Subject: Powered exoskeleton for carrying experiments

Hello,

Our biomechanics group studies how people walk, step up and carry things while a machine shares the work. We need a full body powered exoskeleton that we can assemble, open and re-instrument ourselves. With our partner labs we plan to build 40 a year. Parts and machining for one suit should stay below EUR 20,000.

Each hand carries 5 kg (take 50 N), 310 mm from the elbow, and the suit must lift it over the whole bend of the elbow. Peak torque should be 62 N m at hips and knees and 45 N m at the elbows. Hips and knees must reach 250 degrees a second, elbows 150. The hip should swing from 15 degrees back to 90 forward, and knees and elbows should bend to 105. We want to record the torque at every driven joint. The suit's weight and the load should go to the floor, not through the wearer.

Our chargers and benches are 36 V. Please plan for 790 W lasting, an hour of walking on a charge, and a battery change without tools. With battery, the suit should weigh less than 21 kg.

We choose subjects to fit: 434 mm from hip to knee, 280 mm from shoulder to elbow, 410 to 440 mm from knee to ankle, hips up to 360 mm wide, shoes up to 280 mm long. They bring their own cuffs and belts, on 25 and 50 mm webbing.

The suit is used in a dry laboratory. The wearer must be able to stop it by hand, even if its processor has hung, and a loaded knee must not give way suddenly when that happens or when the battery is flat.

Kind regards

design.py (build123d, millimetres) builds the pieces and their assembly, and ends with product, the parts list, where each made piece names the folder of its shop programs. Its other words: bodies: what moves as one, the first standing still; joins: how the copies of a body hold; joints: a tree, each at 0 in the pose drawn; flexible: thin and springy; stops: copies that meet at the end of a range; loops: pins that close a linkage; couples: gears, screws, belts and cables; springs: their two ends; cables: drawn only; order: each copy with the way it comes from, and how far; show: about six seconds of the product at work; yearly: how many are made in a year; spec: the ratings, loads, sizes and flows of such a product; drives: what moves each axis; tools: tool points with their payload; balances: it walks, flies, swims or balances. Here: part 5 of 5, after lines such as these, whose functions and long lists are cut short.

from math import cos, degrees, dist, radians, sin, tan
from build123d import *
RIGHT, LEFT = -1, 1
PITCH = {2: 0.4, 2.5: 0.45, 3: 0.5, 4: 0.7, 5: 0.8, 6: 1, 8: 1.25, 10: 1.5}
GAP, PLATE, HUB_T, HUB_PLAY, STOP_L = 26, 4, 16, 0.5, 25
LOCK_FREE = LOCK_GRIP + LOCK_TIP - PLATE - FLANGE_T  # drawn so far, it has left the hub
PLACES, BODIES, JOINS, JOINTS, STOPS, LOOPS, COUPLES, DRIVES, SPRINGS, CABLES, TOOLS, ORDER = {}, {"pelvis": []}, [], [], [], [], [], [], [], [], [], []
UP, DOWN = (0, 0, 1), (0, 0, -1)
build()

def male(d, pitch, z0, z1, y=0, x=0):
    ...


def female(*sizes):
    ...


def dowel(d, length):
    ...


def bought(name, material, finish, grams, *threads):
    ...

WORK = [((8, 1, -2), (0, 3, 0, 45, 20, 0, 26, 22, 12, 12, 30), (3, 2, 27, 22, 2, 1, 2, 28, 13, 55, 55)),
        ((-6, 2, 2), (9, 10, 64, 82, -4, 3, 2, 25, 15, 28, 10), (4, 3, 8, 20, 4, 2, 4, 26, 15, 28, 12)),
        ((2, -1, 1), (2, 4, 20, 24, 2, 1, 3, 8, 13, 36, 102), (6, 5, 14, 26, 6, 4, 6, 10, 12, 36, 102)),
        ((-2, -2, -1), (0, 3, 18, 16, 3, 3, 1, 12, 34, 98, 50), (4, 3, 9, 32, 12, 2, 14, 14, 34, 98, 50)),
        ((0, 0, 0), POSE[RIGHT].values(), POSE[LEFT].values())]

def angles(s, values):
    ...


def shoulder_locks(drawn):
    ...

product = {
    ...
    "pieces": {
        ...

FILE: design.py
        "Brake switch": bought("latching push switch 16 mm, high current, 48 V 20 A", "stainless steel 304", "stainless steel", 18, male(16, 1, -8, 0)),
        "Brake switch nut": bought("panel nut M16 x 1, thin", "brass", "nickel", 3, female(16, 1, 0, 3)),
        "Charging socket": bought("DC barrel socket, panel 5.5 x 2.1, M8, 48 V 2 A", "brass", "nickel", 4, male(8, 0.75, -8, 0)),
        "Charging socket nut": bought("panel nut M8 x 0.75", "brass", "nickel", 1, female(8, 0.75, 0, 2)),
        "Cap screw M2x12": {"bought": "ISO4762 M2x12"},
        "Cap screw M2x3": {"bought": "ISO4762 M2x3"},
        "Cap screw M5x16": {"bought": "ISO4762 M5x16"},
        "Cap screw M6x60": {"bought": "ISO4762 M6x60"},
        "Dowel 10x40": dowel(10, 40),
        "Dowel 12x40": dowel(12, 40),
        "Dowel 6x16": dowel(6, 16),
        "Dowel 6x18": dowel(6, 18),
        "Dowel 6x25": dowel(6, STOP_L),
        "Dowel 6x32": dowel(6, 32),
        "Dowel 6x45": dowel(6, 45),
        "Dowel 8x20": dowel(8, 20),
        "Dowel 8x25": dowel(8, STOP_L),
        "Spring pin 4x40": bought("coiled spring pin 4 x 40, ISO 8748", "spring steel", "blackened steel", 2.6),
        "Screw M3x12": {"bought": "ISO7380 M3x12"},
        "Screw M3x6": {"bought": "ISO7380 M3x6"},
        "Screw M3x8": {"bought": "ISO7380 M3x8"},
        "Screw M4x10": {"bought": "ISO7380 M4x10"},
        "Screw M4x12": {"bought": "ISO7380 M4x12"},
        "Screw M4x6": {"bought": "ISO7380 M4x6"},
        "Screw M4x8": {"bought": "ISO7380 M4x8"},
        "Screw M5x12": {"bought": "ISO7380 M5x12"},
        "Screw M5x16": {"bought": "ISO7380 M5x16"},
        "Screw M5x8": {"bought": "ISO7380 M5x8"},
        "Screw M6x16": {"bought": "ISO7380 M6x16"},
        "Screw M6x30": {"bought": "ISO7380 M6x30"},
        "Set screw M3x3": {"bought": "ISO4026 M3x3"},
        "Set screw M2.5x2": {"bought": "ISO4026 M2.5x2"},
        "Sunk screw M4x10": {"bought": "ISO10642 M4x10"},
        "Sunk screw M3x6": {"bought": "ISO10642 M3x6"},
        "Thumb screw M3x8": bought("knurled thumb screw M3 x 8, DIN 464", "stainless steel 303", "stainless steel", 3.7, male(3, PITCH[3], -8, 0)),
    },
    "bodies": BODIES,
    "joins": JOINS,  # every thread without a lock nut or set screw has medium threadlocker, which is not listed as a join
    "joints": JOINTS,
    "stops": STOPS,
    "loops": LOOPS,
    "couples": COUPLES,
    "springs": SPRINGS,
    "drives": DRIVES,
    "tools": TOOLS,
    # Rails: the battery gives 36 V, 40 A peak, through the controller's 30 A, 58 V fuse; it holds 216 Wh, for about 1.5 hours of walking at 150 W.
    #   36 V logic, 0.2 A: power button, then the controller's step-down converter to 3.3 V, 0.3 A.
    #   36 V drives, 22 A lasting: the main switch (Q1 to Q3) and a changeover relay (K1) in series, then six XT30 outlets (15 A, 30 A peak), each behind its own fuse.
    #   One contact of the stop button breaks the switch's gate current, the other the relay's coil. The processor reads both, and tries switch, relay and brake at each start.
    #   The pack takes what the motors give back; above 44 V the processor lets the relay drop.
    #   Stopped or unpowered, the relay lays the outlets on 0.33 ohm, behind a thermal fuse and the brake switch; the pack can never reach these resistors.
    #   A knee then sinks at about 60 degrees a second under 21 N m, and an elbow at 20 with its payload. The hips' outlets open, so that they swing freely for a step.
    # Each limb cable (2 x 1 mm2 and a CAN pair) feeds one driver, which makes its own 12 V and 3.3 V and has its own crystal; the pair's last 20 mm to its own plug aren't drawn
    #   Knee motors, 5 A lasting and 15 A peak, 10 A fuses, with Hall sensors, encoders, force gauges and the shins' load gauges: the drivers on the inner thigh plates.
    #   Hip motors, the same, with Hall sensors, encoders and force gauges: the drivers on the outer thigh plates.
    #   Elbow motors, 4 A lasting and 7 A peak, 5 A fuses, with Hall sensors, encoders, force gauges and the forearms' load gauges: the drivers in the upper arms.
    #   The force gauges give each joint's torque; the load gauges tell stance from swing, and the payload from the wearer's effort.
    #   Stop button on the chest plate; power button, brake switch and charging socket in the box: leads to the controller. There are no holding brakes or fans.
    "cables": CABLES,
    "order": ORDER,
    "show": [shoulder_locks(LOCK_FREE),
             *[{"move": {"spine.turn": turn, "spine.tilt": tilt, "spine.lean": lean, **angles(RIGHT, right), **angles(LEFT, left)}, "seconds": 1.3} for (turn, tilt, lean), right, left in WORK],
             shoulder_locks(0)],
    "balances": True,  # the wearer balances it; alone it hangs on a stand by its hooks
    "spec": {"grams": 17500, "volts": 36, "watts": 790,
             "loads": [{"on": tool["on"], "newtons": 50, "way": list(DOWN), "at": tool["at"]} for tool in TOOLS]
             + [{"joint": drive["joint"], "newton_metres": drive["peak"]} for drive in DRIVES]},
}
